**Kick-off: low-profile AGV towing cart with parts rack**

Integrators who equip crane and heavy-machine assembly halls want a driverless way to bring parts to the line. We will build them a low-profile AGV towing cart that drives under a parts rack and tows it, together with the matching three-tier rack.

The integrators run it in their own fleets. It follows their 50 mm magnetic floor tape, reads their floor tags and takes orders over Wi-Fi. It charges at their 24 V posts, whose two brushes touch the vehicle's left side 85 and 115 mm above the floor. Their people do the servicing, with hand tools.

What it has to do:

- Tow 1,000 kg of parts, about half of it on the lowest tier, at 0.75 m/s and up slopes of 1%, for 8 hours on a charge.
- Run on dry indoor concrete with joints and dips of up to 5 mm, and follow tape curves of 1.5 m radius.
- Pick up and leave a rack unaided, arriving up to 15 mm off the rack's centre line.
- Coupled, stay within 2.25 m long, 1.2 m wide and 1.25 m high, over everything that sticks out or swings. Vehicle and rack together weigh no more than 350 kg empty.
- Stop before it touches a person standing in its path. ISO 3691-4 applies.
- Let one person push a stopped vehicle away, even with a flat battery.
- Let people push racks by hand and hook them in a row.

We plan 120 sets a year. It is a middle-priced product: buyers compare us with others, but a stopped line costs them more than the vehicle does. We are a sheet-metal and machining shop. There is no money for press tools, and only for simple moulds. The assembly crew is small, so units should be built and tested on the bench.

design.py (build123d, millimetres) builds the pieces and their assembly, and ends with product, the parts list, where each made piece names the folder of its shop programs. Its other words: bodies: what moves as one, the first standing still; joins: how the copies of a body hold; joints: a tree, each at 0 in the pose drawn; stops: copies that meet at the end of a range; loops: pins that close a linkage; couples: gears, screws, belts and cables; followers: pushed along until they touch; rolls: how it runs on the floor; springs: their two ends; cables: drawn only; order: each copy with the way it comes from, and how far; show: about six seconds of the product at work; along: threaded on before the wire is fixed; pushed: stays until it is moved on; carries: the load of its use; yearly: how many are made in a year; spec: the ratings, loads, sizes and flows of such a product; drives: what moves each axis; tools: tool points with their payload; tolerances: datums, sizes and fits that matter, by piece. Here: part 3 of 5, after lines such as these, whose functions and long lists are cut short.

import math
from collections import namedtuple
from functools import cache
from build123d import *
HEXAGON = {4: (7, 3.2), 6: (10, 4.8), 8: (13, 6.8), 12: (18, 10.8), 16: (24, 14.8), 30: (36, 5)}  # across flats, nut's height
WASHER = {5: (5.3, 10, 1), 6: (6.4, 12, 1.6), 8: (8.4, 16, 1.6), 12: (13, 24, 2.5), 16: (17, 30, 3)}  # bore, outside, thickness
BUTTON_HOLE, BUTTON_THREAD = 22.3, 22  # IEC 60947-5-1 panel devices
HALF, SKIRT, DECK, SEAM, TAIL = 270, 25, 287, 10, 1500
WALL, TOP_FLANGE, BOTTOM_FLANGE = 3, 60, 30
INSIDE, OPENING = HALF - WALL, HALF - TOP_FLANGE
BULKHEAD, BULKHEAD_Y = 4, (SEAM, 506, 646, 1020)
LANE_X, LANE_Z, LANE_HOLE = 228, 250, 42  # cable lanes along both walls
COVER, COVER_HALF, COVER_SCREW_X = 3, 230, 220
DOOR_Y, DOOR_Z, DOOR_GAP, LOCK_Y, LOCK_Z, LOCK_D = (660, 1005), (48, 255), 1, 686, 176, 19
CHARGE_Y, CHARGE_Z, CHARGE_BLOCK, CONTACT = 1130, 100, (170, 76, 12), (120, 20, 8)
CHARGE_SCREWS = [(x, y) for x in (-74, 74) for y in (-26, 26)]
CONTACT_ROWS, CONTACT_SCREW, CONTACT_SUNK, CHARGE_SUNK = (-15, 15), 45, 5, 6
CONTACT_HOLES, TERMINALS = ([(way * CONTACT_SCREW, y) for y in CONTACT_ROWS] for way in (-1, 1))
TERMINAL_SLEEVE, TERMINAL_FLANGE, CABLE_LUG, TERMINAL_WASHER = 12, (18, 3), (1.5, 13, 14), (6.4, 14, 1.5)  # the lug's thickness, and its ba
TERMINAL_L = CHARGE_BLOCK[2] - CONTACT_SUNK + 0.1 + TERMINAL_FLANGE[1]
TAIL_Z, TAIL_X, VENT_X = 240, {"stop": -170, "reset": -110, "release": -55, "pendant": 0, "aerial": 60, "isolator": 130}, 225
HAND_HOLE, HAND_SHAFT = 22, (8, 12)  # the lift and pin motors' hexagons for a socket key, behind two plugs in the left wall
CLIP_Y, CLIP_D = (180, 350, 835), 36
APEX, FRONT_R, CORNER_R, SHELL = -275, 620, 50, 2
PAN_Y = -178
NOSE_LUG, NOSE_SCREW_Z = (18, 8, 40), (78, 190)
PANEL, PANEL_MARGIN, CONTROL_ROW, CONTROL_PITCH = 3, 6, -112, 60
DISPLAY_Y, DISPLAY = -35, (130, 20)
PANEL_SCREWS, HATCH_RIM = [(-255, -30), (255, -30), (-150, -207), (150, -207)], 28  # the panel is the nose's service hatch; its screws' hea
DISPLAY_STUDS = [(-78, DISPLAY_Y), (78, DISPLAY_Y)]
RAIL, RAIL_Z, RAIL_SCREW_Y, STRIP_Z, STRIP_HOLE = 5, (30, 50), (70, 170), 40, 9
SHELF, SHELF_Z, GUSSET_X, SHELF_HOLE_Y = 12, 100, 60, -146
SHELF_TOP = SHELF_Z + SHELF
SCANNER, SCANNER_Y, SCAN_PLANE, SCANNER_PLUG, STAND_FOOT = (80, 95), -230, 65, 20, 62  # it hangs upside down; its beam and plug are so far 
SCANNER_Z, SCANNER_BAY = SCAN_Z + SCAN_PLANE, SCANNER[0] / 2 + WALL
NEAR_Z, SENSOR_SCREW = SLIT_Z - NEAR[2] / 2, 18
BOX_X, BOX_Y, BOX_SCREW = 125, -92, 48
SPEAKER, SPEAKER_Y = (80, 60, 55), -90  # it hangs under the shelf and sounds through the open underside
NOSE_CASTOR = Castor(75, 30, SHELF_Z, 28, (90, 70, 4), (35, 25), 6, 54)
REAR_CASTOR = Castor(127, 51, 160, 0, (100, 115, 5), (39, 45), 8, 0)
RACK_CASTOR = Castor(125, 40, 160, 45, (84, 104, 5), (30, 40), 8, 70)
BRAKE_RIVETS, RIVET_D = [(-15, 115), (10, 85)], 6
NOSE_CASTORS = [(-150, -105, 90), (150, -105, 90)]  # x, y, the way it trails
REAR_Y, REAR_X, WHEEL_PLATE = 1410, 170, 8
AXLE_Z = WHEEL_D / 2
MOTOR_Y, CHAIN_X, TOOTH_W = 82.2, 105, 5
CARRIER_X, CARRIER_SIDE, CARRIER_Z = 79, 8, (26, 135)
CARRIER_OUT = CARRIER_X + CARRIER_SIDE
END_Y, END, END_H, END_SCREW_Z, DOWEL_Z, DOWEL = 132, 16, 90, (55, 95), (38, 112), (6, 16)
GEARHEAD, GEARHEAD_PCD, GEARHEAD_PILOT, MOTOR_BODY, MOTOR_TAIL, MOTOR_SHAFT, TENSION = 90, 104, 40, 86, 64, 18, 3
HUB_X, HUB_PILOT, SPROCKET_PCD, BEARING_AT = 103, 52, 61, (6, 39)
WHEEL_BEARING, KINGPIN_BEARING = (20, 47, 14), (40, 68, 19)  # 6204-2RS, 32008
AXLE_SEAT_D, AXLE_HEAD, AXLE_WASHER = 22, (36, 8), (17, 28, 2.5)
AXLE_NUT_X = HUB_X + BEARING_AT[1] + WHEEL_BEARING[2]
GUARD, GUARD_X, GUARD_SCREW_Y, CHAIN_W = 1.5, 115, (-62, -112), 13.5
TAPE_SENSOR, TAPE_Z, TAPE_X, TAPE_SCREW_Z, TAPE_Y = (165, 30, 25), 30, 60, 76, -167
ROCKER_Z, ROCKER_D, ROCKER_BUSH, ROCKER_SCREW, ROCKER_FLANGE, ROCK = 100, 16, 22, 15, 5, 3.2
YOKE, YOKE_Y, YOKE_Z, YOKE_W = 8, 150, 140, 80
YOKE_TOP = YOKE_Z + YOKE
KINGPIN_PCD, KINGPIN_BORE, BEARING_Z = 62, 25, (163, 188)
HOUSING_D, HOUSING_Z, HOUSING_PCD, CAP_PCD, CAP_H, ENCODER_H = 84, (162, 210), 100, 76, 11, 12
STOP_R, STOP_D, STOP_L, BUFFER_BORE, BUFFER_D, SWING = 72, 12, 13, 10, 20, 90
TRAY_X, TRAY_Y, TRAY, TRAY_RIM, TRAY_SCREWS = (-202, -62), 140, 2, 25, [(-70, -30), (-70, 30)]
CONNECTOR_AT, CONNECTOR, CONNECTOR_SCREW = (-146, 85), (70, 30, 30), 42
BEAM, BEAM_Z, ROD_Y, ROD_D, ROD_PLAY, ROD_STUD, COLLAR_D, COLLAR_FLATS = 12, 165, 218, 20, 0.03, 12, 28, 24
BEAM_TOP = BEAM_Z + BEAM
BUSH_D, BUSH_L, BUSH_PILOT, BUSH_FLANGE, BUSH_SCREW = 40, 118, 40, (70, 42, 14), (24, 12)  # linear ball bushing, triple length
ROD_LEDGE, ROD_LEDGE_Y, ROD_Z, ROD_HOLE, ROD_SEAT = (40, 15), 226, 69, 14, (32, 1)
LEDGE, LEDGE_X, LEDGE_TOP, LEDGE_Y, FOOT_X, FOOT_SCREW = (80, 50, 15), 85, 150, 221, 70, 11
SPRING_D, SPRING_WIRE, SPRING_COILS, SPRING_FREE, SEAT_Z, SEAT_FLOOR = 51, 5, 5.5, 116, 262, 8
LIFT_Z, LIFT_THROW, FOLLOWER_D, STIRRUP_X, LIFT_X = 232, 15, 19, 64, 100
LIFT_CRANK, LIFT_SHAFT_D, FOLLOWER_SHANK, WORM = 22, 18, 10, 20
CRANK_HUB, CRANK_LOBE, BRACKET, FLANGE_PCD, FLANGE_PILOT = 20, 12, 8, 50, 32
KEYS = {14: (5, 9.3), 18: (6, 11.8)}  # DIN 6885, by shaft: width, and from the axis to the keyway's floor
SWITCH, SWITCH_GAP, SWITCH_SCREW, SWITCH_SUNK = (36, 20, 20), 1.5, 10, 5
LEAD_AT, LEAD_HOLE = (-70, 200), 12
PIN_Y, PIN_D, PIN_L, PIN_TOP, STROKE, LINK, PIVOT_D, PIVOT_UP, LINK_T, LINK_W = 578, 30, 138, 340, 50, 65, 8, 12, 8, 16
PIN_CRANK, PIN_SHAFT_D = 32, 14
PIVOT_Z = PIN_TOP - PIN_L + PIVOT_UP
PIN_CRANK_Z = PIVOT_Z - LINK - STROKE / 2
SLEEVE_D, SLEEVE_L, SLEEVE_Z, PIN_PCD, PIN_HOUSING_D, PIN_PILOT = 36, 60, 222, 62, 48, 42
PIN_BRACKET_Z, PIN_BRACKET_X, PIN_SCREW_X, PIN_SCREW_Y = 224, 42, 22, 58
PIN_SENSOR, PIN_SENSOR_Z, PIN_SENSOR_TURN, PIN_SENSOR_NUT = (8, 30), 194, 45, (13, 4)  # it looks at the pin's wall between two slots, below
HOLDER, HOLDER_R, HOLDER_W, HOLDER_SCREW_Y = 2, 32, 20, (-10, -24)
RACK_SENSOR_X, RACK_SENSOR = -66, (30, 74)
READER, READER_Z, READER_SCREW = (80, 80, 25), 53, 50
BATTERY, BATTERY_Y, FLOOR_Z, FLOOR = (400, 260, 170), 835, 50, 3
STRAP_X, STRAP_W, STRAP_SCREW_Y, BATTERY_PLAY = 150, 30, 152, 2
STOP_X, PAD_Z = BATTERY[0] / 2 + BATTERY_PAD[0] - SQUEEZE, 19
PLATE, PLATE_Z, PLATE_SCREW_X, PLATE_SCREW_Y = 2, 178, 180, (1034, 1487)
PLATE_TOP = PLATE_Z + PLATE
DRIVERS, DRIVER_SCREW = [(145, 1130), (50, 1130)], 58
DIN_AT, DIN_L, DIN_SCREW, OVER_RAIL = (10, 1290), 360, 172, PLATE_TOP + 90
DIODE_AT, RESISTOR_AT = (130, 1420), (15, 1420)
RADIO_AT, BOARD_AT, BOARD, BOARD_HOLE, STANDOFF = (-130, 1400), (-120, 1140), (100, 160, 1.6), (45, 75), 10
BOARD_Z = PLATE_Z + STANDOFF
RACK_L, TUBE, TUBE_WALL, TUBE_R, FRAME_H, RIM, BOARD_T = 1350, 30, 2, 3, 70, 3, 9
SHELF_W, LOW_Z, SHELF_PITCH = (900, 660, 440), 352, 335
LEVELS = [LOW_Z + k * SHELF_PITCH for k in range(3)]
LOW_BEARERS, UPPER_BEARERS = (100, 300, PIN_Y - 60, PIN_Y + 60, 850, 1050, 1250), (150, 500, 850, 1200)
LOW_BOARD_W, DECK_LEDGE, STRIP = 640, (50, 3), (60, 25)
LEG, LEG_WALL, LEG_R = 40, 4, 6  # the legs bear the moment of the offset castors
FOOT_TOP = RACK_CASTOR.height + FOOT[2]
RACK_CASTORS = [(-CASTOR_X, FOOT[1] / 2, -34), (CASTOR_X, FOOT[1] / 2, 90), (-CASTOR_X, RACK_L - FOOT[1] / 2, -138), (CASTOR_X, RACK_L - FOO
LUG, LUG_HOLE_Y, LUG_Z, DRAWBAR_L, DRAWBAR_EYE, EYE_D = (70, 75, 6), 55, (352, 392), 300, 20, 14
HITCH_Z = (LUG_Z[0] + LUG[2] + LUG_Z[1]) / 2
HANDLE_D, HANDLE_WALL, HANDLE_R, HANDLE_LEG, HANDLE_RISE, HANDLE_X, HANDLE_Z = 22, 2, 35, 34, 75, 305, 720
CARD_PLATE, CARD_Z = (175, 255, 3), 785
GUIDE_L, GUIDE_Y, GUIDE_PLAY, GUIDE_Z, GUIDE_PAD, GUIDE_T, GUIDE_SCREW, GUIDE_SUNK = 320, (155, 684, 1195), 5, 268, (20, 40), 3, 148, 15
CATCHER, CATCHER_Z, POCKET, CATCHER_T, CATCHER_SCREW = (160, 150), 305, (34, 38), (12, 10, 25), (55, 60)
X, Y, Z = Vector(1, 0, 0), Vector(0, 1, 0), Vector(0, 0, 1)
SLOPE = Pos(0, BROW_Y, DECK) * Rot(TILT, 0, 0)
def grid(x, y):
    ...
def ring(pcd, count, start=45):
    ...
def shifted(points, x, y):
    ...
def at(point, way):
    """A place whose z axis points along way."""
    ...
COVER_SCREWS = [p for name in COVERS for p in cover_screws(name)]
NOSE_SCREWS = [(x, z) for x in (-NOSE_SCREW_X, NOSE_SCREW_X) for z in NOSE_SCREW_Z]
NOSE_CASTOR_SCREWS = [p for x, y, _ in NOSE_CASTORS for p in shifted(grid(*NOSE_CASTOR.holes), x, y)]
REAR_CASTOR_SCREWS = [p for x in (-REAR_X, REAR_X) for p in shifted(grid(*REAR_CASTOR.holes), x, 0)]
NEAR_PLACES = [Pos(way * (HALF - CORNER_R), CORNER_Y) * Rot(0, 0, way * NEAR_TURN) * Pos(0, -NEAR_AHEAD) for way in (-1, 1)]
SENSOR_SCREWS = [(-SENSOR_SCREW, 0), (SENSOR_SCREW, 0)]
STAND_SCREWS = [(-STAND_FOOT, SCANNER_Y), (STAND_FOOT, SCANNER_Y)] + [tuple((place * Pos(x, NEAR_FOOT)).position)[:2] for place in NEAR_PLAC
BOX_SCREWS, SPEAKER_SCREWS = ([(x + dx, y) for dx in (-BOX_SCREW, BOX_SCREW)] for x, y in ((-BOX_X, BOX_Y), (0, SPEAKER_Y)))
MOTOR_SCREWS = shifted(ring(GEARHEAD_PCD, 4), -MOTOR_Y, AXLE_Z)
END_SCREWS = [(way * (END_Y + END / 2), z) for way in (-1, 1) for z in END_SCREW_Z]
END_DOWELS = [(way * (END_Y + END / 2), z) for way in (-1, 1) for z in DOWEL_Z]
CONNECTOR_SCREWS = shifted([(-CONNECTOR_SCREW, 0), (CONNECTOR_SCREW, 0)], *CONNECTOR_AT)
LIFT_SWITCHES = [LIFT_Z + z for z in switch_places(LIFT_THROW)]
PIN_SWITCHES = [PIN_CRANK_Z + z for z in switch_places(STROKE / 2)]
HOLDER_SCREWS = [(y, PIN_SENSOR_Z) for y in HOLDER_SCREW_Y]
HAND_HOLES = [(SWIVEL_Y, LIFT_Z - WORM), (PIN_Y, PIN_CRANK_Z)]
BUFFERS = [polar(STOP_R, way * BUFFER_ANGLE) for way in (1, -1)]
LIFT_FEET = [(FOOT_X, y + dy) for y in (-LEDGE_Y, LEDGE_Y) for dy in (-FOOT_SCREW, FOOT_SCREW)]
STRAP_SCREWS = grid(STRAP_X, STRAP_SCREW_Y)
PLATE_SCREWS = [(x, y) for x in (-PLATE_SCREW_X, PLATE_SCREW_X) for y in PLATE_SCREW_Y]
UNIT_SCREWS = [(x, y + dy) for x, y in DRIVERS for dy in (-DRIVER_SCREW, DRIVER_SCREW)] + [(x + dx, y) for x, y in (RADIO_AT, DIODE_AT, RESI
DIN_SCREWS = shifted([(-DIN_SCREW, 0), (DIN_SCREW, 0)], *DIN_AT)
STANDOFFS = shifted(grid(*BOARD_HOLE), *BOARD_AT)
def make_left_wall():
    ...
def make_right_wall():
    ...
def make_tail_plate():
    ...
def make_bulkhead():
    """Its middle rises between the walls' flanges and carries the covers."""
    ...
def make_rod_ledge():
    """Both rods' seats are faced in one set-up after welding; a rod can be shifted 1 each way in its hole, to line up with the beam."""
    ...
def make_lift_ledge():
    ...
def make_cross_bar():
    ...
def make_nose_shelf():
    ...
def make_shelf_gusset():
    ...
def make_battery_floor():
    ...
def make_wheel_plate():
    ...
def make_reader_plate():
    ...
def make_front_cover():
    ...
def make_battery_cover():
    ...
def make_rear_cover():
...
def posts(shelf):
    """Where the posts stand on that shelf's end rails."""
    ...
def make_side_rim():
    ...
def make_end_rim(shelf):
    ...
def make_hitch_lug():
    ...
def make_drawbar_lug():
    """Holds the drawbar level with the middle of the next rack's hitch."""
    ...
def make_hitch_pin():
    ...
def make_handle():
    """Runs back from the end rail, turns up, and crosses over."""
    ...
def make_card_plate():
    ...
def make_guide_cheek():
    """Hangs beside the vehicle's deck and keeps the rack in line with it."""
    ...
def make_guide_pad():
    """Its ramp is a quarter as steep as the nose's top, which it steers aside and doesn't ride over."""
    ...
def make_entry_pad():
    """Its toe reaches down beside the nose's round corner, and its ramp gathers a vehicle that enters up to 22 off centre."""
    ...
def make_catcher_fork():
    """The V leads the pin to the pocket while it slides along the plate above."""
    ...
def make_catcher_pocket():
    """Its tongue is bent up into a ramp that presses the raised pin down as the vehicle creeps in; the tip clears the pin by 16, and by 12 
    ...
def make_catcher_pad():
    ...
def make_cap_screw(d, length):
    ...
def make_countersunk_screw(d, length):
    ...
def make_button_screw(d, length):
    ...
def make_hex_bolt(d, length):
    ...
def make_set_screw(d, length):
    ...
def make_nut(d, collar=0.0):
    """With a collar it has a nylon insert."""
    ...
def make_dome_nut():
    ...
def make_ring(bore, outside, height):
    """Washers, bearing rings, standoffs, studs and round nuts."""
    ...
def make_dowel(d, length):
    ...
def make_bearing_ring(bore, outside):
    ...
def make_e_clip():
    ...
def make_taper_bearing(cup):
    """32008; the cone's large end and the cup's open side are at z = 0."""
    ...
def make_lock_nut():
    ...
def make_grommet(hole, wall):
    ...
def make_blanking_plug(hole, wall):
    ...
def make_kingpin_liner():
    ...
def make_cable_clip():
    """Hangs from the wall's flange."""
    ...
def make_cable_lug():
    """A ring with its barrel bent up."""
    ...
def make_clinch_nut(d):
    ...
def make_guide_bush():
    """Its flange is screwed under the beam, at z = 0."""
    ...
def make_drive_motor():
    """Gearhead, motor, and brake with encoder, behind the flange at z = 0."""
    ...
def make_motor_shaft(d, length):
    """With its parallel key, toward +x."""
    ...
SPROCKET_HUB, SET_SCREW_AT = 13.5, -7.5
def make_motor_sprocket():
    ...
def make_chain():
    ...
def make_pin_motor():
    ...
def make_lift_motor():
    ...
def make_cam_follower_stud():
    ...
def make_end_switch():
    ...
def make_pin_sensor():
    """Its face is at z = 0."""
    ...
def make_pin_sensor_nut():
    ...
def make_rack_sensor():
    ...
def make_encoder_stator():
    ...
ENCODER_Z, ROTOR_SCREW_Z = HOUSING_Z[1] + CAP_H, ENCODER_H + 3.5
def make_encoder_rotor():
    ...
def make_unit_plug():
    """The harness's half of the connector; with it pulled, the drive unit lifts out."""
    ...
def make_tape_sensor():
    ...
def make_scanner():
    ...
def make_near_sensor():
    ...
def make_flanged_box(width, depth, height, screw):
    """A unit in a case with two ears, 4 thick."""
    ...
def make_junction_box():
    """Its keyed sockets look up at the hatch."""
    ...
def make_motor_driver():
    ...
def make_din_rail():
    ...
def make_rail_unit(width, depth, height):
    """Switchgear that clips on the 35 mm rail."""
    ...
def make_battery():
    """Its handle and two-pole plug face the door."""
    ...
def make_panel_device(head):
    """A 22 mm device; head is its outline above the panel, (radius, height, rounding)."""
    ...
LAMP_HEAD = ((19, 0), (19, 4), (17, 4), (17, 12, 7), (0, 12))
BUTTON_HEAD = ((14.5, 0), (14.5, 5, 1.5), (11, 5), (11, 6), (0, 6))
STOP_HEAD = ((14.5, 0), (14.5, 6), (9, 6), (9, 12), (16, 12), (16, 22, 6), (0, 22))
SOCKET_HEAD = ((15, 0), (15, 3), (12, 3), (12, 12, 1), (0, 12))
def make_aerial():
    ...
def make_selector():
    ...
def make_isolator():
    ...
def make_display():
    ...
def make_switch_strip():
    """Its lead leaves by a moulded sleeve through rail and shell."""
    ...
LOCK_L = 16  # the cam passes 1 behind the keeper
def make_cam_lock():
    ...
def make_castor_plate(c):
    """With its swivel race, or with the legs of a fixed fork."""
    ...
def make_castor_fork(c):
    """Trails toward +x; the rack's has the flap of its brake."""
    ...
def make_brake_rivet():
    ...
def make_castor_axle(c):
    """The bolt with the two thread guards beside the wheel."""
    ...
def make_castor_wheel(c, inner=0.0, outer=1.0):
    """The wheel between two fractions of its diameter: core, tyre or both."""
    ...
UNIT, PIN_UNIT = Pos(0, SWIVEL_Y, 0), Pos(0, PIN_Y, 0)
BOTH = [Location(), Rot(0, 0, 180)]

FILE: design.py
SIDES = [UNIT * turn for turn in BOTH]  # left and right wheel, or front and rear end
RODS = [side * Pos(0, -ROD_Y, 0) for side in SIDES]
RACK_ENDS = [Location(), Pos(0, RACK_L, 0) * Rot(0, 0, 180)]
CORNERS = [(way * (SHELF_W[0] - LEG) / 2, y) for y in (LEG / 2, RACK_L - LEG / 2) for way in (-1, 1)]
GUIDES = [Pos(0, y, 0) * turn * Pos(HALF + GUIDE_PLAY + GUIDE_PAD[0], 0, 0) for y in GUIDE_Y for turn in BOTH]
PADS = [Plane((way * (HALF + GUIDE_PLAY), y, GUIDE_Z + GUIDE_PAD[1] / 2), x_dir=Y, z_dir=X * -way).location for y in GUIDE_Y for way in (1, -1)]
GUIDE_SCREWS = [(guide, y, GUIDE_Z + GUIDE_PAD[1] / 2) for guide in GUIDES for y in (-GUIDE_SCREW, GUIDE_SCREW)]
DRAWBAR_PIVOT, DRAWBAR_GAP = Vector(0, RACK_L + LUG_HOLE_Y, HITCH_Z), TUBE + 2 * WASHER[12][2]
RACK_CASTOR_BOLTS = [p for x, y, _ in RACK_CASTORS for p in shifted(grid(*RACK_CASTOR.holes), x, y)]
CONTROLS = [SLOPE * Pos(k * CONTROL_PITCH, CONTROL_ROW, PANEL) for k in range(-2, 3)]
CHARGER = Plane.YZ.offset(HALF + CHARGE_BLOCK[2]).location * Pos(CHARGE_Y, CHARGE_Z)
LIFT_AXIS = UNIT * Plane((LIFT_X + BRACKET, 0, LIFT_Z), x_dir=Z, z_dir=-X).location  # on the motor's face; x toward the key
PIN_AXIS = PIN_UNIT * Plane((PIN_BRACKET_X + BRACKET, 0, PIN_CRANK_Z), x_dir=-Z, z_dir=-X).location
LIFT_SHAFT, PIN_SHAFT = LIFT_X + BRACKET - STIRRUP_X - 10.5, PIN_BRACKET_X + BRACKET - LINK_T / 2 - 0.5
SWITCHES = [place * Plane((x, 0, z), x_dir=Y, z_dir=-X).location for place, x, heights in ((UNIT, LIFT_X, LIFT_SWITCHES), (PIN_UNIT, PIN_BRACKET_X, PIN_SWITCHES)) for z in heights]
PIN_SENSOR_AXIS = PIN_UNIT * Rot(0, 0, PIN_SENSOR_TURN) * at((0, 0, PIN_SENSOR_Z), X)  # z points away from the pin's axis
TAIL_PLACES = {name: at((x, TAIL, TAIL_Z), Y) for name, x in TAIL_X.items()}
PIVOTS = [PIN_UNIT * at((-PIN_D / 2, 0, PIVOT_Z), -X), PIN_UNIT * at((-LINK_T / 2, 0, PIVOT_Z - LINK), -X)]
RAIL_UNITS = {"Terminal blocks": ((160,), (50, 56, 46)), "Contactor": ((108, 60), (45, 80, 84)), "Breaker": ((16,), (36, 80, 80)),
              "Converter": ((-26,), (40, 90, 84)), "Safety relay": ((-73,), (45, 99, 76)), "Edge evaluator": ((-110,), (22.5, 99, 76)), "Speed monitor": ((-137,), (22.5, 99, 76))}  # x of each, size


def sideways(x):
    """Left and right on the drive unit: z points outward from the plane x."""
    return [side * Plane.YZ.offset(x).location for side in SIDES]


def on_axle(x):
    return [place * Pos(0, AXLE_Z) for place in sideways(x)]


def on_motor(x):
    return [place * Pos(-MOTOR_Y, AXLE_Z) * Rot(0, 0, 90) for place in sideways(x)]


def from_above(points, z, place=Location()):
    return [place * Pos(x, y, z) for x, y in points]


def from_below(points, z, place=Location()):
    return [place * Pos(x, y, z) * Rot(180, 0, 0) for x, y in points]


def forks(castors):
    return [Pos(x, y, 0) * Rot(0, 0, trail) for x, y, trail in castors]


def hubs(castors, c):
    return [fork * Pos(c.trail, 0, c.wheel / 2) * Rot(90, 0, 0) for fork in forks(castors)]


def side_rails(shelf, z):
    return [Pos(0, RACK_L / 2, LEVELS[shelf] + z) * turn * Pos((SHELF_W[shelf] - TUBE) / 2, 0, 0) * Rot(0, 0, 90) for turn in BOTH]


def end_rails(shelf, z):
    return [end * Pos(0, TUBE / 2, LEVELS[shelf] + z) for end in RACK_ENDS]


def rail_unit(name, k=0):
    xs, size = RAIL_UNITS[name]
    return Pos(xs[k], DIN_AT[1], PLATE_TOP) * make_rail_unit(*size)


if __name__ == "__main__":
    assembly = Compound(children=[
        # frame
        make_left_wall(),  # Left wall-1
        make_right_wall(),  # Right wall-1
        Pos(0, TAIL - WALL, 0) * make_tail_plate(),  # Tail plate-1
        *[Pos(0, y, 0) * make_bulkhead() for y in BULKHEAD_Y],  # Bulkhead
        *[side * Pos(0, -ROD_LEDGE_Y, ROD_Z + ROD_SEAT[1]) * make_rod_ledge() for side in SIDES],  # Rod ledge
        *[UNIT * Pos(LEDGE_X, y, LEDGE_TOP) * make_lift_ledge() for y in (-LEDGE_Y, LEDGE_Y)],  # Lift ledge
        *[Pos(0, y, z) * make_cross_bar() for y, z in [(PIN_Y - PIN_SCREW_Y, PIN_BRACKET_Z), (PIN_Y + PIN_SCREW_Y, PIN_BRACKET_Z)] + [(y, PLATE_Z) for y in PLATE_SCREW_Y]],  # Cross bar
        Pos(0, 0, SHELF_Z) * make_nose_shelf(),  # Nose shelf-1
        *[Pos(x, SEAM, SHELF_TOP) * make_shelf_gusset() for x in (-GUSSET_X, GUSSET_X)],  # Shelf gusset
        Pos(0, BATTERY_Y, FLOOR_Z) * make_battery_floor(),  # Battery floor-1
        Pos(0, REAR_Y, REAR_CASTOR.height) * make_wheel_plate(),  # Wheel plate-1
        Pos(0, PIN_Y, READER_Z) * make_reader_plate(),  # Reader plate-1
        *[Pos(-INSIDE, y, z) * make_door_keeper() for y, z in ((DOOR_Y[0], LOCK_Z), (DOOR_Y[1], DOOR_Z[0] + 40), (DOOR_Y[1], DOOR_Z[1] - 40))],  # Door keeper
        *[at((x, y, LANE_Z), Y) * make_grommet(LANE_HOLE, BULKHEAD) for y in BULKHEAD_Y for x in (-LANE_X, LANE_X)],  # Grommet
        Pos(0, SHELF_HOLE_Y, SHELF_Z) * make_grommet(LANE_HOLE, SHELF),  # Shelf grommet-1
        *[Pos(x, y, LANE_Z) * make_cable_clip() for x in (LANE_X, -LANE_X) for y in CLIP_Y],  # Cable clip
        *[at((HALF, y, z), -X) * make_blanking_plug(HAND_HOLE, WALL) for y, z in HAND_HOLES],  # Hand drive plug
        # covers and door
        Pos(0, 0, DECK + COVER) * make_front_cover(),  # Front cover-1
        Pos(0, 0, DECK + COVER) * make_battery_cover(),  # Battery cover-1
        Pos(0, 0, DECK + COVER) * make_rear_cover(),  # Rear cover-1
        *[p * make_countersunk_screw(4, 8) for p in from_above(COVER_SCREWS, DECK + COVER)],  # Cover screw
        *[p * make_clinch_nut(4) for p in from_below(COVER_SCREWS, DECK - WALL)],  # Cover nut
        Pos(-HALF, 0, 0) * make_battery_door(),  # Battery door-1
        Pos(-INSIDE, DOOR_Y[1], sum(DOOR_Z) / 2) * make_door_tongue(),  # Door tongue-1
        Pos(0, BATTERY_Y, FLOOR_Z + PAD_Z) * make_door_stop(),  # Door stop-1
        at((-HALF, LOCK_Y, LOCK_Z), -X) * make_cam_lock(),  # Cam lock-1
        at((-INSIDE, LOCK_Y, LOCK_Z), X) * make_ring(LOCK_D, 25, 4),  # Cam lock nut-1
        Pos(LOCK_L - HALF, LOCK_Y, LOCK_Z) * make_lock_cam(),  # Lock cam-1
        at((LOCK_L + WALL - HALF, LOCK_Y, LOCK_Z), X) * make_button_screw(5, 8),  # Lock screw-1
        # nose
        make_nose_shell(),  # Nose shell-1
        make_nose_top(),  # Nose top-1
        make_nose_pan(),  # Nose pan-1
        at((0, PAN_Y, STRIP_Z), -Y) * make_grommet(STRIP_HOLE, SHELL),  # Strip grommet-1
        *[Pos(x, SEAM - NOSE_LUG[1] / 2, z) * make_nose_lug() for x, z in NOSE_SCREWS],  # Nose lug
        *[at((x, SEAM + BULKHEAD, z), Y) * make_cap_screw(6, 12) for x, z in NOSE_SCREWS],  # Nose screw
        SLOPE * make_control_panel(),  # Control panel-1
        *[p * make_countersunk_screw(4, 8) for p in from_above(PANEL_SCREWS, PANEL, SLOPE)],  # Panel screw
        *[p * make_clinch_nut(4) for p in from_below(PANEL_SCREWS, -SHELL, SLOPE)],  # Nose nut
        *[p * make_ring(0, 4, 12) for p in from_below(DISPLAY_STUDS, PANEL, SLOPE)],  # Panel stud
        *[p * make_nut(4, 1.8) for p in from_below(DISPLAY_STUDS, -3, SLOPE)],  # Panel nut
        SLOPE * Pos(0, DISPLAY_Y, 0) * make_display(),  # Display-1
        CONTROLS[0] * make_panel_device(LAMP_HEAD),  # Running lamp-1
        CONTROLS[1] * make_selector(),  # Mode selector-1
        *[p * make_panel_device(BUTTON_HEAD) for p in CONTROLS[2:4]],  # Push button
        CONTROLS[4] * make_panel_device(STOP_HEAD),  # Emergency stop button-1
        *[p * Pos(0, 0, -PANEL - 5) * make_ring(BUTTON_THREAD, 29, 5) for p in CONTROLS],  # Button nut
        make_bumper_rail(),  # Bumper rail-1
        *[at((way * INSIDE, y, STRIP_Z), X * -way) * make_button_screw(5, 8) for way in (-1, 1) for y in RAIL_SCREW_Y],  # Rail screw
        make_bumper(),  # Bumper-1
        Pos(0, 0, STRIP_Z) * make_switch_strip(),  # Bumper switch strip-1
        Pos(0, SCANNER_Y, SHELF_TOP) * make_scanner_stand(),  # Scanner stand-1
        Pos(0, SCANNER_Y, SCANNER_Z) * Rot(0, 180, 0) * make_scanner(),  # Laser scanner-1
        *[p * make_cap_screw(4, 10) for p in from_above(shifted(SENSOR_SCREWS, 0, SCANNER_Y), SCANNER_Z + WALL)],  # Scanner screw
        *[p * Pos(0, 0, SHELF_TOP) * make_near_sensor_stand() for p in NEAR_PLACES],  # Near sensor stand
        *[p * Pos(0, 0, NEAR_Z) * make_near_sensor() for p in NEAR_PLACES],  # Near sensor
        *[p * make_cap_screw(4, 10) for place in NEAR_PLACES for p in from_below(SENSOR_SCREWS, NEAR_Z - WALL, place)],  # Near sensor screw
        *[p * make_button_screw(5, 8) for p in from_above(STAND_SCREWS, SHELF_TOP + WALL)],  # Stand screw
        Pos(-BOX_X, BOX_Y, SHELF_TOP) * make_junction_box(),  # Nose junction box-1
        Pos(0, SPEAKER_Y, SHELF_Z) * Rot(180, 0, 0) * make_flanged_box(*SPEAKER, BOX_SCREW),  # Speaker-1
        *[p * make_cap_screw(4, 10) for p in from_above(BOX_SCREWS, SHELF_TOP + 4) + from_below(SPEAKER_SCREWS, SHELF_Z - 4)],  # Box screw
        # idle wheels
        *[Pos(x, y, 0) * make_castor_plate(NOSE_CASTOR) for x, y, _ in NOSE_CASTORS],  # Nose castor plate
        *[p * make_castor_fork(NOSE_CASTOR) for p in forks(NOSE_CASTORS)],  # Nose castor fork
        *[p * make_castor_axle(NOSE_CASTOR) for p in hubs(NOSE_CASTORS, NOSE_CASTOR)],  # Nose castor axle
        *[p * make_castor_wheel(NOSE_CASTOR) for p in hubs(NOSE_CASTORS, NOSE_CASTOR)],  # Nose castor wheel
        *[p * make_cap_screw(6, 12) for p in from_below(NOSE_CASTOR_SCREWS, SHELF_Z - NOSE_CASTOR.plate[2])],  # Nose castor screw
        *[Pos(x, REAR_Y, 0) * make_castor_plate(REAR_CASTOR) for x in (-REAR_X, REAR_X)],  # Rear fork
        *[at((x, REAR_Y, REAR_CASTOR.wheel / 2), X) * make_castor_wheel(REAR_CASTOR) for x in (-REAR_X, REAR_X)],  # Rear wheel
        *[p * make_cap_screw(8, 16) for p in from_below(shifted(REAR_CASTOR_SCREWS, 0, REAR_Y), REAR_CASTOR.height - REAR_CASTOR.plate[2])],  # Rear fork screw
        # drive unit
        *[p * make_carrier_side() for p in sideways(CARRIER_X)],  # Carrier side

        *[side * Plane.XZ.offset(END_Y).location * Pos(0, AXLE_Z) * make_carrier_end() for side in SIDES],  # Carrier end
        *[p * make_cap_screw(8, 20) for side in sideways(CARRIER_OUT) for p in from_above(END_SCREWS, 0, side)],  # Carrier screw
        *[p * make_dowel(*DOWEL) for side in sideways(CARRIER_OUT) for p in from_below(END_DOWELS, 0, side)],  # Carrier dowel
        *[p * make_stub_axle() for p in on_axle(CARRIER_X)],  # Stub axle
        *[p * make_drive_motor() for p in on_motor(CARRIER_X)],  # Drive motor
        *[p * make_motor_shaft(MOTOR_SHAFT, 31) for p in on_motor(CARRIER_X)],  # Drive motor shaft
        *[p * make_ring(*WASHER[8]) for side in sideways(CARRIER_OUT) for p in from_above(MOTOR_SCREWS, 0, side)],  # Motor washer
        *[p * make_hex_bolt(8, 20) for side in sideways(CARRIER_OUT) for p in from_above(MOTOR_SCREWS, WASHER[8][2], side)],  # Motor screw
        *[p * make_motor_sprocket() for p in on_motor(CHAIN_X - TOOTH_W / 2)],  # Motor sprocket
        *[p * at((MOTOR_SHAFT / 2 + 2.4 + 8, 0, SET_SCREW_AT), X) * make_set_screw(5, 8) for p in on_motor(CHAIN_X - TOOTH_W / 2)],  # Sprocket set screw
        *[p * make_chain() for p in on_axle(CHAIN_X)],  # Chain
        *[p * make_wheel_sprocket() for p in on_axle(CHAIN_X - TOOTH_W / 2)],  # Wheel sprocket
        *[p * make_cap_screw(4, 12) for hub in on_axle(CHAIN_X - TOOTH_W / 2) for p in from_below(ring(SPROCKET_PCD, 6, 0), 0, hub)],  # Sprocket screw
        *[p * make_wheel_hub() for p in on_axle(HUB_X)],  # Wheel hub
        *[p * make_wheel_tread() for p in on_axle(HUB_X)],  # Wheel tread
        *[p * Pos(0, 0, z) * make_bearing_ring(WHEEL_BEARING[0], 28.6) for p in on_axle(HUB_X) for z in BEARING_AT],  # Wheel bearing inner
        *[p * Pos(0, 0, z) * make_bearing_ring(28.7, WHEEL_BEARING[1]) for p in on_axle(HUB_X) for z in BEARING_AT],  # Wheel bearing outer
        *[p * make_wheel_spacer() for p in on_axle(CARRIER_OUT)],  # Wheel spacer
        *[p * make_bearing_spacer() for p in on_axle(HUB_X + BEARING_AT[0] + WHEEL_BEARING[2])],  # Bearing spacer
        *[p * make_ring(*AXLE_WASHER) for p in on_axle(AXLE_NUT_X)],  # Axle washer
        *[p * make_nut(16, 4.8) for p in on_axle(AXLE_NUT_X + AXLE_WASHER[2])],  # Axle nut
        *[side * Pos(0, 0, CARRIER_Z[1]) * make_chain_guard() for side in SIDES],  # Chain guard
        *[side * Pos(CARRIER_X + CARRIER_SIDE / 2, y, CARRIER_Z[1] + GUARD) * make_button_screw(4, 8) for side in SIDES for y in GUARD_SCREW_Y],  # Guard screw
        *[UNIT * Pos(x, 0, 0) * make_tape_sensor_bracket() for x in (-TAPE_X, TAPE_X)],  # Tape sensor bracket
        *[UNIT * at((x, -END_Y - END - WALL, TAPE_SCREW_Z), -Y) * make_cap_screw(5, 12) for x in (-TAPE_X, TAPE_X)],  # Tape bracket screw
        UNIT * Pos(0, TAPE_Y, TAPE_Z + TAPE_SENSOR[2]) * make_tape_sensor(),  # Tape sensor-1
        *[UNIT * Pos(x, TAPE_Y, TAPE_Z + TAPE_SENSOR[2] + WALL) * make_cap_screw(4, 10) for x in (-TAPE_X, TAPE_X)],  # Tape sensor screw
        *[side * Plane.XZ.offset(END_Y + END).location * Pos(0, ROCKER_Z) * make_rocker_bush() for side in SIDES],  # Rocker bush
        # swivel
        UNIT * make_yoke(),  # Yoke-1
        *[side * Plane.XZ.offset(YOKE_Y + YOKE).location * Pos(0, ROCKER_Z) * make_rocker_pin() for side in SIDES],  # Rocker pin
        *[side * at((x, -YOKE_Y - YOKE - ROCKER_FLANGE, ROCKER_Z), -Y) * make_cap_screw(5, 12) for side in SIDES for x in (-ROCKER_SCREW, ROCKER_SCREW)],  # Rocker screw
        UNIT * Pos(STOP_R, 0, YOKE_Z) * make_stop_pin(),  # Stop pin-1
        UNIT * Pos(0, 0, YOKE_TOP) * make_kingpin(),  # Kingpin-1
        *[p * make_cap_screw(8, 16) for p in from_below(ring(KINGPIN_PCD, 4), YOKE_Z, UNIT)],  # Kingpin screw
        UNIT * Pos(0, 0, YOKE_TOP + KINGPIN_FLANGE) * make_kingpin_seal(),  # Kingpin seal-1
        *[UNIT * p * make_kingpin_liner() for p in (at((0, 0, YOKE_TOP - KINGPIN_SPIGOT), -Z), Pos(0, 0, YOKE_TOP + KINGPIN_END))],  # Kingpin liner
        *[UNIT * p * make_taper_bearing(False) for p in (Pos(0, 0, BEARING_Z[0]), at((0, 0, YOKE_TOP + KINGPIN_NUT), -Z))],  # Kingpin bearing cone
        *[UNIT * p * make_taper_bearing(True) for p in (Pos(0, 0, BEARING_Z[0]), at((0, 0, YOKE_TOP + KINGPIN_NUT), -Z))],  # Kingpin bearing cup
        UNIT * Pos(0, 0, YOKE_TOP + KINGPIN_NUT) * make_lock_nut(),  # Kingpin nut-1
        UNIT * Pos(0, 0, BEAM_TOP) * make_kingpin_housing(),  # Kingpin housing-1
        *[p * make_cap_screw(8, 20) for p in from_above(ring(HOUSING_PCD, 4), BEAM_TOP + 10, UNIT)],  # Housing screw
        UNIT * Pos(0, 0, HOUSING_Z[1]) * make_dust_cap(),  # Dust cap-1
        UNIT * Pos(0, 0, ENCODER_Z) * make_encoder_stator(),  # Steering encoder-1
        UNIT * Pos(0, 0, ENCODER_Z) * make_encoder_rotor(),  # Steering encoder rotor-1
        UNIT * at((0, -KINGPIN_TIP / 2 - 5, ENCODER_Z + ROTOR_SCREW_Z), -Y) * make_set_screw(4, 5),  # Encoder set screw-1
        *[p * make_cap_screw(4, 30) for p in from_above(ring(CAP_PCD, 3, 0), ENCODER_Z + ENCODER_H, UNIT)],  # Encoder screw
        *[p * make_buffer_pin() for p in from_above(BUFFERS, BEAM_TOP, UNIT)],  # Buffer pin
        *[p * make_ring(BUFFER_BORE, BUFFER_D, STOP_L - 1) for p in from_below(BUFFERS, BEAM_Z, UNIT)],  # Swivel buffer
        UNIT * Pos(0, 0, BEAM_TOP) * make_cable_tray(),  # Cable tray-1
        *[p * make_button_screw(5, 8) for p in from_above(TRAY_SCREWS, BEAM_TOP + TRAY, UNIT)],  # Tray screw
        *[p * make_clinch_nut(4) for p in from_below(CONNECTOR_SCREWS, BEAM_TOP, UNIT)],  # Tray nut
        UNIT * Pos(*CONNECTOR_AT, BEAM_TOP + TRAY) * make_flanged_box(*CONNECTOR, CONNECTOR_SCREW),  # Unit socket-1
        UNIT * Pos(*CONNECTOR_AT, BEAM_TOP + TRAY) * Pos(0, CONNECTOR[1] / 2, CONNECTOR[2] / 2) * make_unit_plug(),  # Unit plug-1
        *[p * make_cap_screw(4, 8) for p in from_above(CONNECTOR_SCREWS, BEAM_TOP + TRAY + 4, UNIT)],  # Socket screw
        # suspension and lift
        UNIT * Pos(0, 0, BEAM_Z) * make_swivel_beam(),  # Swivel beam-1
        UNIT * Pos(STIRRUP_X, 0, BEAM_TOP) * make_lift_stirrup(),  # Lift stirrup-1
        *[rod * Pos(0, 0, BEAM_Z) * make_guide_bush() for rod in RODS],  # Guide bush
        *[p * make_cap_screw(6, 25) for rod in RODS for p in from_below(grid(*BUSH_SCREW), BEAM_Z - BUSH_FLANGE[2], rod)],  # Bush screw
        *[rod * Pos(0, 0, ROD_Z) * make_guide_rod() for rod in RODS],  # Guide rod
        *[rod * at((0, 0, ROD_Z - ROD_GRIP), -Z) * make_ring(*WASHER[ROD_STUD]) for rod in RODS],  # Rod washer
        *[rod * at((0, 0, ROD_Z - ROD_GRIP - WASHER[ROD_STUD][2]), -Z) * make_nut(ROD_STUD, 3.6) for rod in RODS],  # Rod nut
        *[rod * Pos(0, 0, BEAM_TOP) * make_suspension_spring() for rod in RODS],  # Suspension spring
        *[rod * Pos(0, 0, SEAT_Z) * make_spring_seat() for rod in RODS],  # Spring seat
        *[rod * Pos(0, 0, ROD_Z + ROD_SHOULDER + SEAT_FLOOR) * make_nut(ROD_STUD, 3.6) for rod in RODS],  # Preload nut
        UNIT * make_lift_bracket(),  # Lift bracket-1
        *[p * make_cap_screw(6, 16) for p in from_above(LIFT_FEET, LEDGE_TOP + BRACKET, UNIT)],  # Lift bracket screw
        UNIT * at((LIFT_X, *LEAD_AT), X) * make_grommet(LEAD_HOLE, BRACKET),  # Lift grommet-1
        LIFT_AXIS * Rot(0, 0, -90) * make_lift_motor(),  # Lift motor-1
        LIFT_AXIS * make_motor_shaft(LIFT_SHAFT_D, LIFT_SHAFT - 0.5),  # Lift motor shaft-1
        LIFT_AXIS * Pos(0, 0, LIFT_SHAFT - LIFT_CRANK) * make_lift_crank(),  # Lift crank-1
        LIFT_AXIS * Pos(-LIFT_THROW, 0, LIFT_SHAFT) * make_cam_follower_stud(),  # Lift roller stud-1
        LIFT_AXIS * Pos(-LIFT_THROW, 0, LIFT_SHAFT + 0.65) * make_ring(9.05, FOLLOWER_D, 10.9),  # Lift roller-1
        *[p * make_countersunk_screw(5, 16) for axis in (LIFT_AXIS, PIN_AXIS) for p in from_above(ring(FLANGE_PCD, 4), BRACKET, axis)],  # Gearmotor screw
        *[axis * at((d / 2 + 0.4 * KEYS[d][0] + 8, 0, z), X) * make_set_screw(5, 8) for axis, d, z in ((LIFT_AXIS, LIFT_SHAFT_D, LIFT_SHAFT - LIFT_CRANK / 2), (PIN_AXIS, PIN_SHAFT_D, PIN_SHAFT - PIN_CRANK / 2))],  # Crank set screw
        *[p * make_end_switch() for p in SWITCHES],  # End switch
        *[p * Pos(x, 0, SWITCH[2] - SWITCH_SUNK) * make_cap_screw(3, 20) for p in SWITCHES for x in (-SWITCH_SCREW, SWITCH_SCREW)],  # Switch screw
        # tow pin
        PIN_UNIT * make_pin_bracket(),  # Pin bracket-1
        *[p * make_cap_screw(6, 16) for p in from_above(grid(PIN_SCREW_X, PIN_SCREW_Y), PIN_FLANGE_Z, PIN_UNIT)],  # Pin bracket screw
        PIN_AXIS * make_pin_motor(),  # Pin motor-1
        PIN_AXIS * make_motor_shaft(PIN_SHAFT_D, PIN_SHAFT - 0.5),  # Pin motor shaft-1
        PIN_AXIS * Pos(0, 0, PIN_SHAFT - PIN_CRANK) * make_pin_crank(),  # Pin crank-1
        PIN_UNIT * Plane((0, 0, PIVOT_Z - LINK / 2), x_dir=Z, z_dir=X).location * make_pin_link(),  # Pin link-1
        PIVOTS[0] * make_pivot_pin(),  # Pivot pin-1
        PIVOTS[1] * make_crank_pin(),  # Crank pin-1
        *[p * Pos(0, 0, -grip - 0.75) * make_e_clip() for p, grip in zip(PIVOTS, PIVOT_GRIPS)],  # Pivot clip
        PIN_UNIT * Pos(0, 0, PIN_TOP - PIN_L) * make_tow_pin(),  # Tow pin-1
        PIN_UNIT * Pos(0, 0, PIVOT_Z) * make_pin_plunger(),  # Pin plunger-1
        PIN_UNIT * Pos(0, 0, PIN_SPRING_Z[0]) * make_pin_spring(),  # Pin spring-1
        PIN_UNIT * Pos(0, 0, PIN_FLANGE_Z) * make_pin_housing(),  # Pin housing-1
        PIN_UNIT * Pos(0, 0, SLEEVE_Z) * make_pin_sleeve(),  # Pin sleeve-1
        PIN_UNIT * Pos(0, 0, DECK + COVER - 5.5) * make_ring(PIN_D - 1, 38.2, 5),  # Wiper ring-1
        *[p * make_cap_screw(6, 16) for p in from_above(ring(PIN_PCD, 4), PIN_FLANGE_Z + 10, PIN_UNIT)],  # Pin housing screw
        PIN_UNIT * Pos(0, 0, PIN_SENSOR_Z) * make_pin_sensor_holder(),  # Pin sensor holder-1
        *[PIN_UNIT * at((PIN_BRACKET_X - HOLDER, y, z), -X) * make_cap_screw(4, 8) for y, z in HOLDER_SCREWS],  # Holder screw
        PIN_SENSOR_AXIS * Pos(0, 0, PIN_D / 2 + SWITCH_GAP) * make_pin_sensor(),  # Pin sensor-1
        *[PIN_SENSOR_AXIS * Pos(0, 0, r) * make_pin_sensor_nut() for r in (HOLDER_R, HOLDER_R - HOLDER - PIN_SENSOR_NUT[1])],  # Pin sensor nut
        PIN_UNIT * Pos(RACK_SENSOR_X, 0, DECK + COVER) * make_rack_sensor(),  # Rack sensor-1
        *[PIN_UNIT * Pos(RACK_SENSOR_X, 0, z) * Rot(0, 0, 30) * make_nut(RACK_SENSOR[0]) for z in (PIN_FLANGE_Z, PIN_BRACKET_Z - HEXAGON[RACK_SENSOR[0]][1])],  # Sensor nut
        PIN_UNIT * Pos(0, 0, READER_Z) * Rot(180, 0, 0) * make_flanged_box(*READER, READER_SCREW),  # Tag reader-1
        *[p * make_cap_screw(4, 8) for p in from_below([(-READER_SCREW, 0), (READER_SCREW, 0)], READER_Z - 4, PIN_UNIT)],  # Reader screw
        # battery and electrics
        Pos(0, BATTERY_Y, FLOOR_Z) * make_battery(),  # Battery-1
        *[Pos(x, BATTERY_Y, FLOOR_Z) * make_battery_strap() for x in (-STRAP_X, STRAP_X)],  # Battery strap
        *[Pos(0, BATTERY_Y, FLOOR_Z + PAD_Z) * turn * Pos(STOP_X, 0, 0) * make_battery_pad() for turn in BOTH],  # Battery pad
        Pos(0, BATTERY_Y, FLOOR_Z) * make_battery_stop(),  # Battery stop-1
        *[p * make_cap_screw(6, 10) for p in from_above(shifted(STRAP_SCREWS, 0, BATTERY_Y), FLOOR_Z + WALL)],  # Battery screw
        *[p * make_clinch_nut(6) for p in from_below(shifted(STRAP_SCREWS, 0, BATTERY_Y), FLOOR_Z - FLOOR)],  # Battery nut
        CHARGER * make_charging_block(),  # Charging block-1
        *[CHARGER * Pos(0, y, -CONTACT_SUNK) * make_charging_contact() for y in CONTACT_ROWS],  # Charging contact
        *[p * make_ring(*WASHER[6]) for p in from_below(CONTACT_HOLES, -CHARGE_BLOCK[2], CHARGER)],  # Contact washer
        *[p * make_cap_screw(6, 16) for p in from_below(CONTACT_HOLES, -CHARGE_BLOCK[2] - WASHER[6][2], CHARGER)],  # Contact screw
        *[p * make_terminal_sleeve() for p in from_below(TERMINALS, -CONTACT_SUNK, CHARGER)],  # Terminal sleeve
        *[p * make_cable_lug() for p in from_below(TERMINALS, -CONTACT_SUNK - TERMINAL_L, CHARGER)],  # Cable lug
        *[p * make_ring(*TERMINAL_WASHER) for p in from_below(TERMINALS, -CONTACT_SUNK - TERMINAL_L - CABLE_LUG[0], CHARGER)],  # Terminal washer
        *[p * make_cap_screw(6, 20) for p in from_below(TERMINALS, -CONTACT_SUNK - TERMINAL_L - CABLE_LUG[0] - TERMINAL_WASHER[2], CHARGER)],  # Terminal screw
        *[p * make_ring(*WASHER[5]) for p in from_above(CHARGE_SCREWS, -CHARGE_SUNK, CHARGER)],  # Charging block washer
        *[p * make_cap_screw(5, 12) for p in from_above(CHARGE_SCREWS, WASHER[5][2] - CHARGE_SUNK, CHARGER)],  # Charging block screw
        *[p * make_clinch_nut(5) for p in from_below(CHARGE_SCREWS, -CHARGE_BLOCK[2] - WALL, CHARGER)],  # Charging block nut
        Pos(0, 0, PLATE_Z) * make_electrics_plate(),  # Electrics plate-1
        *[p * make_cap_screw(6, 10) for p in from_above(PLATE_SCREWS, PLATE_TOP)],  # Plate screw
        *[p * turn * make_motor_driver() for p, turn in zip(from_above(DRIVERS, PLATE_TOP), BOTH)],  # Motor driver
        Pos(*RADIO_AT, PLATE_TOP) * make_flanged_box(80, 60, 28, BOX_SCREW),  # Radio-1
        Pos(*DIODE_AT, PLATE_TOP) * make_flanged_box(80, 60, 24, BOX_SCREW),  # Charging diode-1
        Pos(*RESISTOR_AT, PLATE_TOP) * make_flanged_box(80, 30, 20, BOX_SCREW),  # Precharge resistor-1
        *[p * make_clinch_nut(4) for p in from_below(UNIT_SCREWS + DIN_SCREWS, PLATE_Z)],  # Unit nut
        *[p * make_cap_screw(4, 8) for p in from_above(UNIT_SCREWS, PLATE_TOP + 4)],  # Unit screw
        Pos(*DIN_AT, PLATE_TOP) * make_din_rail(),  # Mounting rail-1
        *[p * make_button_screw(4, 6) for p in from_above(DIN_SCREWS, PLATE_TOP + 1)],  # Mounting rail screw
        rail_unit("Terminal blocks"),  # Terminal blocks-1
        *[rail_unit("Contactor", k) for k in range(2)],  # Contactor
        rail_unit("Breaker"),  # Breaker-1
        rail_unit("Converter"),  # Converter-1
        rail_unit("Safety relay"),  # Safety relay-1
        rail_unit("Edge evaluator"),  # Edge evaluator-1
        rail_unit("Speed monitor"),  # Speed monitor-1
        *[p * make_ring(3, 4.2, STANDOFF) for p in from_above(STANDOFFS, PLATE_Z)],  # Standoff
        Pos(*BOARD_AT, BOARD_Z) * make_control_board(),  # Control board-1
        *[p * make_cap_screw(3, 6) for p in from_above(STANDOFFS, BOARD_Z + BOARD[2])],  # Board screw
        TAIL_PLACES["isolator"] * Pos(0, 0, -WALL) * make_isolator(),  # Isolator-1
        TAIL_PLACES["pendant"] * make_panel_device(SOCKET_HEAD),  # Pendant socket-1
        TAIL_PLACES["aerial"] * make_aerial(),  # Aerial-1
        TAIL_PLACES["stop"] * make_panel_device(STOP_HEAD),  # Emergency stop button-2
        TAIL_PLACES["reset"] * make_panel_device(BUTTON_HEAD),  # Reset button-1
        TAIL_PLACES["release"] * make_selector(),  # Release switch-1
        *[p * Pos(0, 0, 0 if name == "isolator" else -WALL - 5) * make_ring(BUTTON_THREAD, 29, 5) for name, p in TAIL_PLACES.items()],  # Tail nut
        # rack
        *[p * make_lower_side_rail() for p in side_rails(0, FRAME_H / 2)],  # Lower side rail
        *[p * make_side_rail() for k in (1, 2) for p in side_rails(k, FRAME_H / 2)],  # Side rail
        *[p * make_end_rail(0) for p in end_rails(0, FRAME_H / 2)],  # Lower end rail
        *[p * make_end_rail(1) for p in end_rails(1, FRAME_H / 2)],  # Middle end rail
        *[p * make_end_rail(2) for p in end_rails(2, FRAME_H / 2)],  # Top end rail
        *[Pos(0, y, LEVELS[0] + TUBE / 2) * make_bearer(0) for y in LOW_BEARERS],  # Lower bearer
        *[Pos(0, y, LEVELS[1] + TUBE / 2) * make_bearer(1) for y in UPPER_BEARERS],  # Middle bearer
        *[Pos(0, y, LEVELS[2] + TUBE / 2) * make_bearer(2) for y in UPPER_BEARERS],  # Top bearer
        *[p * Pos(x, 0, 0) * Rot(0, 90, 0) * make_post() for k in range(2) for p in end_rails(k, (SHELF_PITCH + FRAME_H) / 2) for x in posts(k)],  # Post
        *[Pos(x, y, (FOOT_TOP + LOW_Z + FRAME_H) / 2) * Rot(0, 90, 0) * make_leg() for x, y in CORNERS],  # Leg
        *[Pos(x, RACK_L / 2, FOOT_TOP + TUBE / 2) * Rot(0, 0, 90) * make_low_rail() for x, _ in CORNERS[:2]],  # Low rail
        *[Pos(x, y, RACK_CASTOR.height) * make_foot_plate() for x, y, _ in RACK_CASTORS],  # Foot plate
        *[Pos(x, y, FOOT_TOP) * BOTH[x > 0] * Pos(LEG / 2, 0, 0) * make_leg_gusset() for x, y in CORNERS],  # Leg gusset
        *[Pos(way * (SHELF_W[0] / 2 - TUBE - DECK_LEDGE[0] / 2), RACK_L / 2, LOW_Z + TUBE) * make_deck_ledge() for way in (-1, 1)],  # Deck ledge
        *[Pos(0, 0, z) * make_hitch_lug() for z in LUG_Z],  # Hitch lug
        *[Plane((way * DRAWBAR_GAP / 2, RACK_L, HITCH_Z), x_dir=Z * way, z_dir=X * way).location * make_drawbar_lug() for way in (-1, 1)],  # Drawbar lug
        Pos(0, -LUG_HOLE_Y, LUG_Z[1] + LUG[2]) * make_hitch_pin(),  # Hitch pin-1
        Plane(DRAWBAR_PIVOT + Z * (DRAWBAR_L / 2 - DRAWBAR_EYE), x_dir=Z, z_dir=Y).location * make_drawbar(),  # Drawbar-1
        *[at(DRAWBAR_PIVOT + way * TUBE / 2, way) * make_ring(*WASHER[12]) for way in (-X, X)],  # Drawbar washer
        at(DRAWBAR_PIVOT - X * (DRAWBAR_GAP / 2 + LUG[2]), -X) * make_hex_bolt(12, 65),  # Drawbar bolt-1
        at(DRAWBAR_PIVOT + X * (DRAWBAR_GAP / 2 + LUG[2]), X) * make_nut(12, 3.6),  # Drawbar nut-1
        Pos(0, RACK_L, HANDLE_Z) * make_handle(),  # Handle-1
        *[end * Pos(SHELF_W[2] / 2, 0, CARD_Z) * make_card_plate() for end in RACK_ENDS],  # Card plate
        *[p * make_guide_cheek() for p in GUIDES],  # Guide cheek
        *[p * make_guide_pad() for p in PADS[:-2]],  # Guide pad
        *[p * make_entry_pad() for p in PADS[-2:]],  # Entry pad
        *[p * at((GUIDE_SUNK - GUIDE_PAD[0], y, z), -X) * make_ring(*WASHER[6]) for p, y, z in GUIDE_SCREWS],  # Guide washer
        *[p * at((GUIDE_SUNK - GUIDE_PAD[0] - WASHER[6][2], y, z), -X) * make_cap_screw(6, 16) for p, y, z in GUIDE_SCREWS],  # Guide screw
        *[p * at((GUIDE_T, y, z), X) * make_dome_nut() for p, y, z in GUIDE_SCREWS],  # Guide nut
        *[Pos(0, PIN_Y + way * CATCHER_SCREW[1], LOW_Z) * make_catcher_pad() for way in (-1, 1)],  # Catcher pad
        Pos(0, PIN_Y, CATCHER_Z + CATCHER_T[0]) * make_catcher_pocket(),  # Catcher pocket-1
        Pos(0, PIN_Y, CATCHER_Z) * make_catcher_fork(),  # Catcher fork-1
        *[p * make_countersunk_screw(8, 35) for p in from_below(grid(*CATCHER_SCREW), CATCHER_Z, PIN_UNIT)],  # Catcher screw
        Pos(0, RACK_L / 2, LEVELS[0] + TUBE) * make_deck(0),  # Lower deck-1
        Pos(0, RACK_L / 2, LEVELS[1] + TUBE) * make_deck(1),  # Middle deck-1
        Pos(0, RACK_L / 2, LEVELS[2] + TUBE) * make_deck(2),  # Top deck-1
        *[Pos(0, k * RACK_L / 4, LEVELS[1] + TUBE + BOARD_T) * make_deck_strip() for k in (1, 2, 3)],  # Deck strip
        *[p * make_side_rim() for k in range(3) for p in side_rails(k, FRAME_H)],  # Side rim
        *[p * make_end_rim(0) for p in end_rails(0, FRAME_H)],  # Lower end rim
        *[p * make_end_rim(1) for p in end_rails(1, FRAME_H)],  # Middle end rim
        *[p * make_end_rim(2) for p in end_rails(2, FRAME_H)],  # Top end rim
        *[Pos(x, y, 0) * make_castor_plate(RACK_CASTOR) for x, y, _ in RACK_CASTORS],  # Rack castor plate

        *[p * make_castor_fork(RACK_CASTOR) for p in forks(RACK_CASTORS)],  # Rack castor fork
        *[p * make_castor_axle(RACK_CASTOR) for p in hubs(RACK_CASTORS, RACK_CASTOR)],  # Rack castor axle
        *[p * at((x, way * (RACK_CASTOR.width / 2 + 6), z), Y * way) * make_brake_rivet() for p in forks(RACK_CASTORS) for x, z in BRAKE_RIVETS for way in (-1, 1)],  # Rack castor rivet
        *[p * make_castor_wheel(RACK_CASTOR, outer=0.72) for p in hubs(RACK_CASTORS, RACK_CASTOR)],  # Rack castor core
        *[p * make_castor_wheel(RACK_CASTOR, inner=0.72) for p in hubs(RACK_CASTORS, RACK_CASTOR)],  # Rack castor tyre
        *[p * make_ring(*WASHER[8]) for p in from_below(RACK_CASTOR_BOLTS, RACK_CASTOR.height - RACK_CASTOR.plate[2])],  # Rack castor washer
        *[p * make_hex_bolt(8, 16) for p in from_below(RACK_CASTOR_BOLTS, RACK_CASTOR.height - RACK_CASTOR.plate[2] - WASHER[8][2])],  # Rack castor bolt
    ])


# ---------------------------------------------------------------- product

def copies(name, count=1, first=1):
    return [f"{name}-{k}" for k in range(first, first + count)]


def one(*names):
    return [f"{name}-1" for name in names]


def made(material, finish, *names):
    return {name: {"folder": name.lower().replace(" ", "_"), "material": material, "finish": finish} for name in names}


def standard(what, *names, **more):
    return {name: {"bought": what, **more} for name in names}


def locked(screw, *names):
    """Fitted with medium thread lock, as the floor shakes the vehicle."""
    return standard(f"{screw}, thread lock", *names)


def unit(what, finish, grams, **more):
    return {"bought": what, "finish": finish, "grams": grams, **more}


def thread(male, d, pitch, z0, z1):
    return [{"male": male, "d": d, "pitch": pitch, "from": [0, 0, z0], "to": [0, 0, z1]}]


S235, C45, BRONZE, ALUMINIUM = "mild steel S235", "steel C45", "phosphor bronze", "aluminium 5052-H32"
BLACK, LIME, GREY, ZINC, OXIDE = "#171b1a paint", "#8cc63f paint", "#a6a6a4 paint", "zinc steel", "blackened steel"
DRIVE_MOTOR = "brushless geared motor 24 V 200 W 3000 rpm, gearhead 20:1, spring brake 1 N m, incremental encoder"
LIFT_MOTOR = "self-locking worm geared motor 24 V 90 W 10 rpm 30 N m with controller, release input, encoder and hand drive"
PIN_MOTOR = "brushless planetary geared motor 24 V 60 W 100:1 30 rpm 12 N m with controller, release input, encoder and hand drive"
ENCODER = "absolute magnetic ring encoder without bearings 24 V, bore 35"
UNIT_CONNECTOR = "keyed modular connector with locking lever, 25 A power and signal inserts"
SWIVEL_CASTOR, FIXED_CASTOR, BRAKE_CASTOR = "swivel castor 75 x 30, 120 kg", "fixed castor 127 x 51, 300 kg", "swivel castor with brake 125 x 40, polyurethane on cast iron, 500 kg"
DEVICE_THREAD = thread(True, BUTTON_THREAD, 1.5, 0, -14)

PIECES = {
    **made(S235, BLACK, "Left wall", "Right wall", "Tail plate", "Bulkhead", "Rod ledge", "Lift ledge", "Cross bar", "Nose shelf", "Shelf gusset", "Battery floor", "Wheel plate", "Reader plate",
           "Door keeper", "Battery door", "Door tongue", "Door stop", "Nose shell", "Nose top", "Nose pan", "Nose lug", "Bumper rail", "Guide cheek", "Battery stop"),
    **made(ALUMINIUM, LIME, "Front cover", "Battery cover", "Rear cover", "Control panel"),
    **made(S235, ZINC, "Lock cam", "Scanner stand", "Near sensor stand", "Battery strap", "Carrier side", "Carrier end", "Chain guard", "Yoke", "Swivel beam", "Lift bracket",
           "Pin bracket", "Pin sensor holder", "Pin link", "Catcher pocket", "Catcher fork", "Hitch pin"),
    **made(C45, OXIDE, "Stub axle", "Wheel spacer", "Bearing spacer", "Wheel hub", "Wheel sprocket", "Rocker pin", "Stop pin", "Kingpin", "Kingpin housing", "Spring seat",
           "Lift crank", "Pin crank", "Pivot pin", "Crank pin", "Pin housing", "Buffer pin"),
    **made("alloy steel 42CrMo4", "chrome", "Tow pin"),
    **made("case-hardening steel 16MnCr5", "chrome", "Guide rod"),
    **made("alloy steel 42CrMo4", ZINC, "Lift stirrup"),
    **made(BRONZE, "bronze", "Rocker bush", "Pin plunger", "Pin sleeve"),
    **made(ALUMINIUM, "aluminium", "Tape sensor bracket", "Cable tray"),
    **made("aluminium 6061-T6", "aluminium", "Dust cap"),
    **made("galvanised steel DX51D", ZINC, "Electrics plate"),
    **made("spring steel", OXIDE, "Suspension spring", "Pin spring"),
    **made("foam", "#303230 rubber", "Bumper"),
    **made("rubber", "black rubber", "Side rim", "Lower end rim", "Middle end rim", "Top end rim", "Deck strip"),
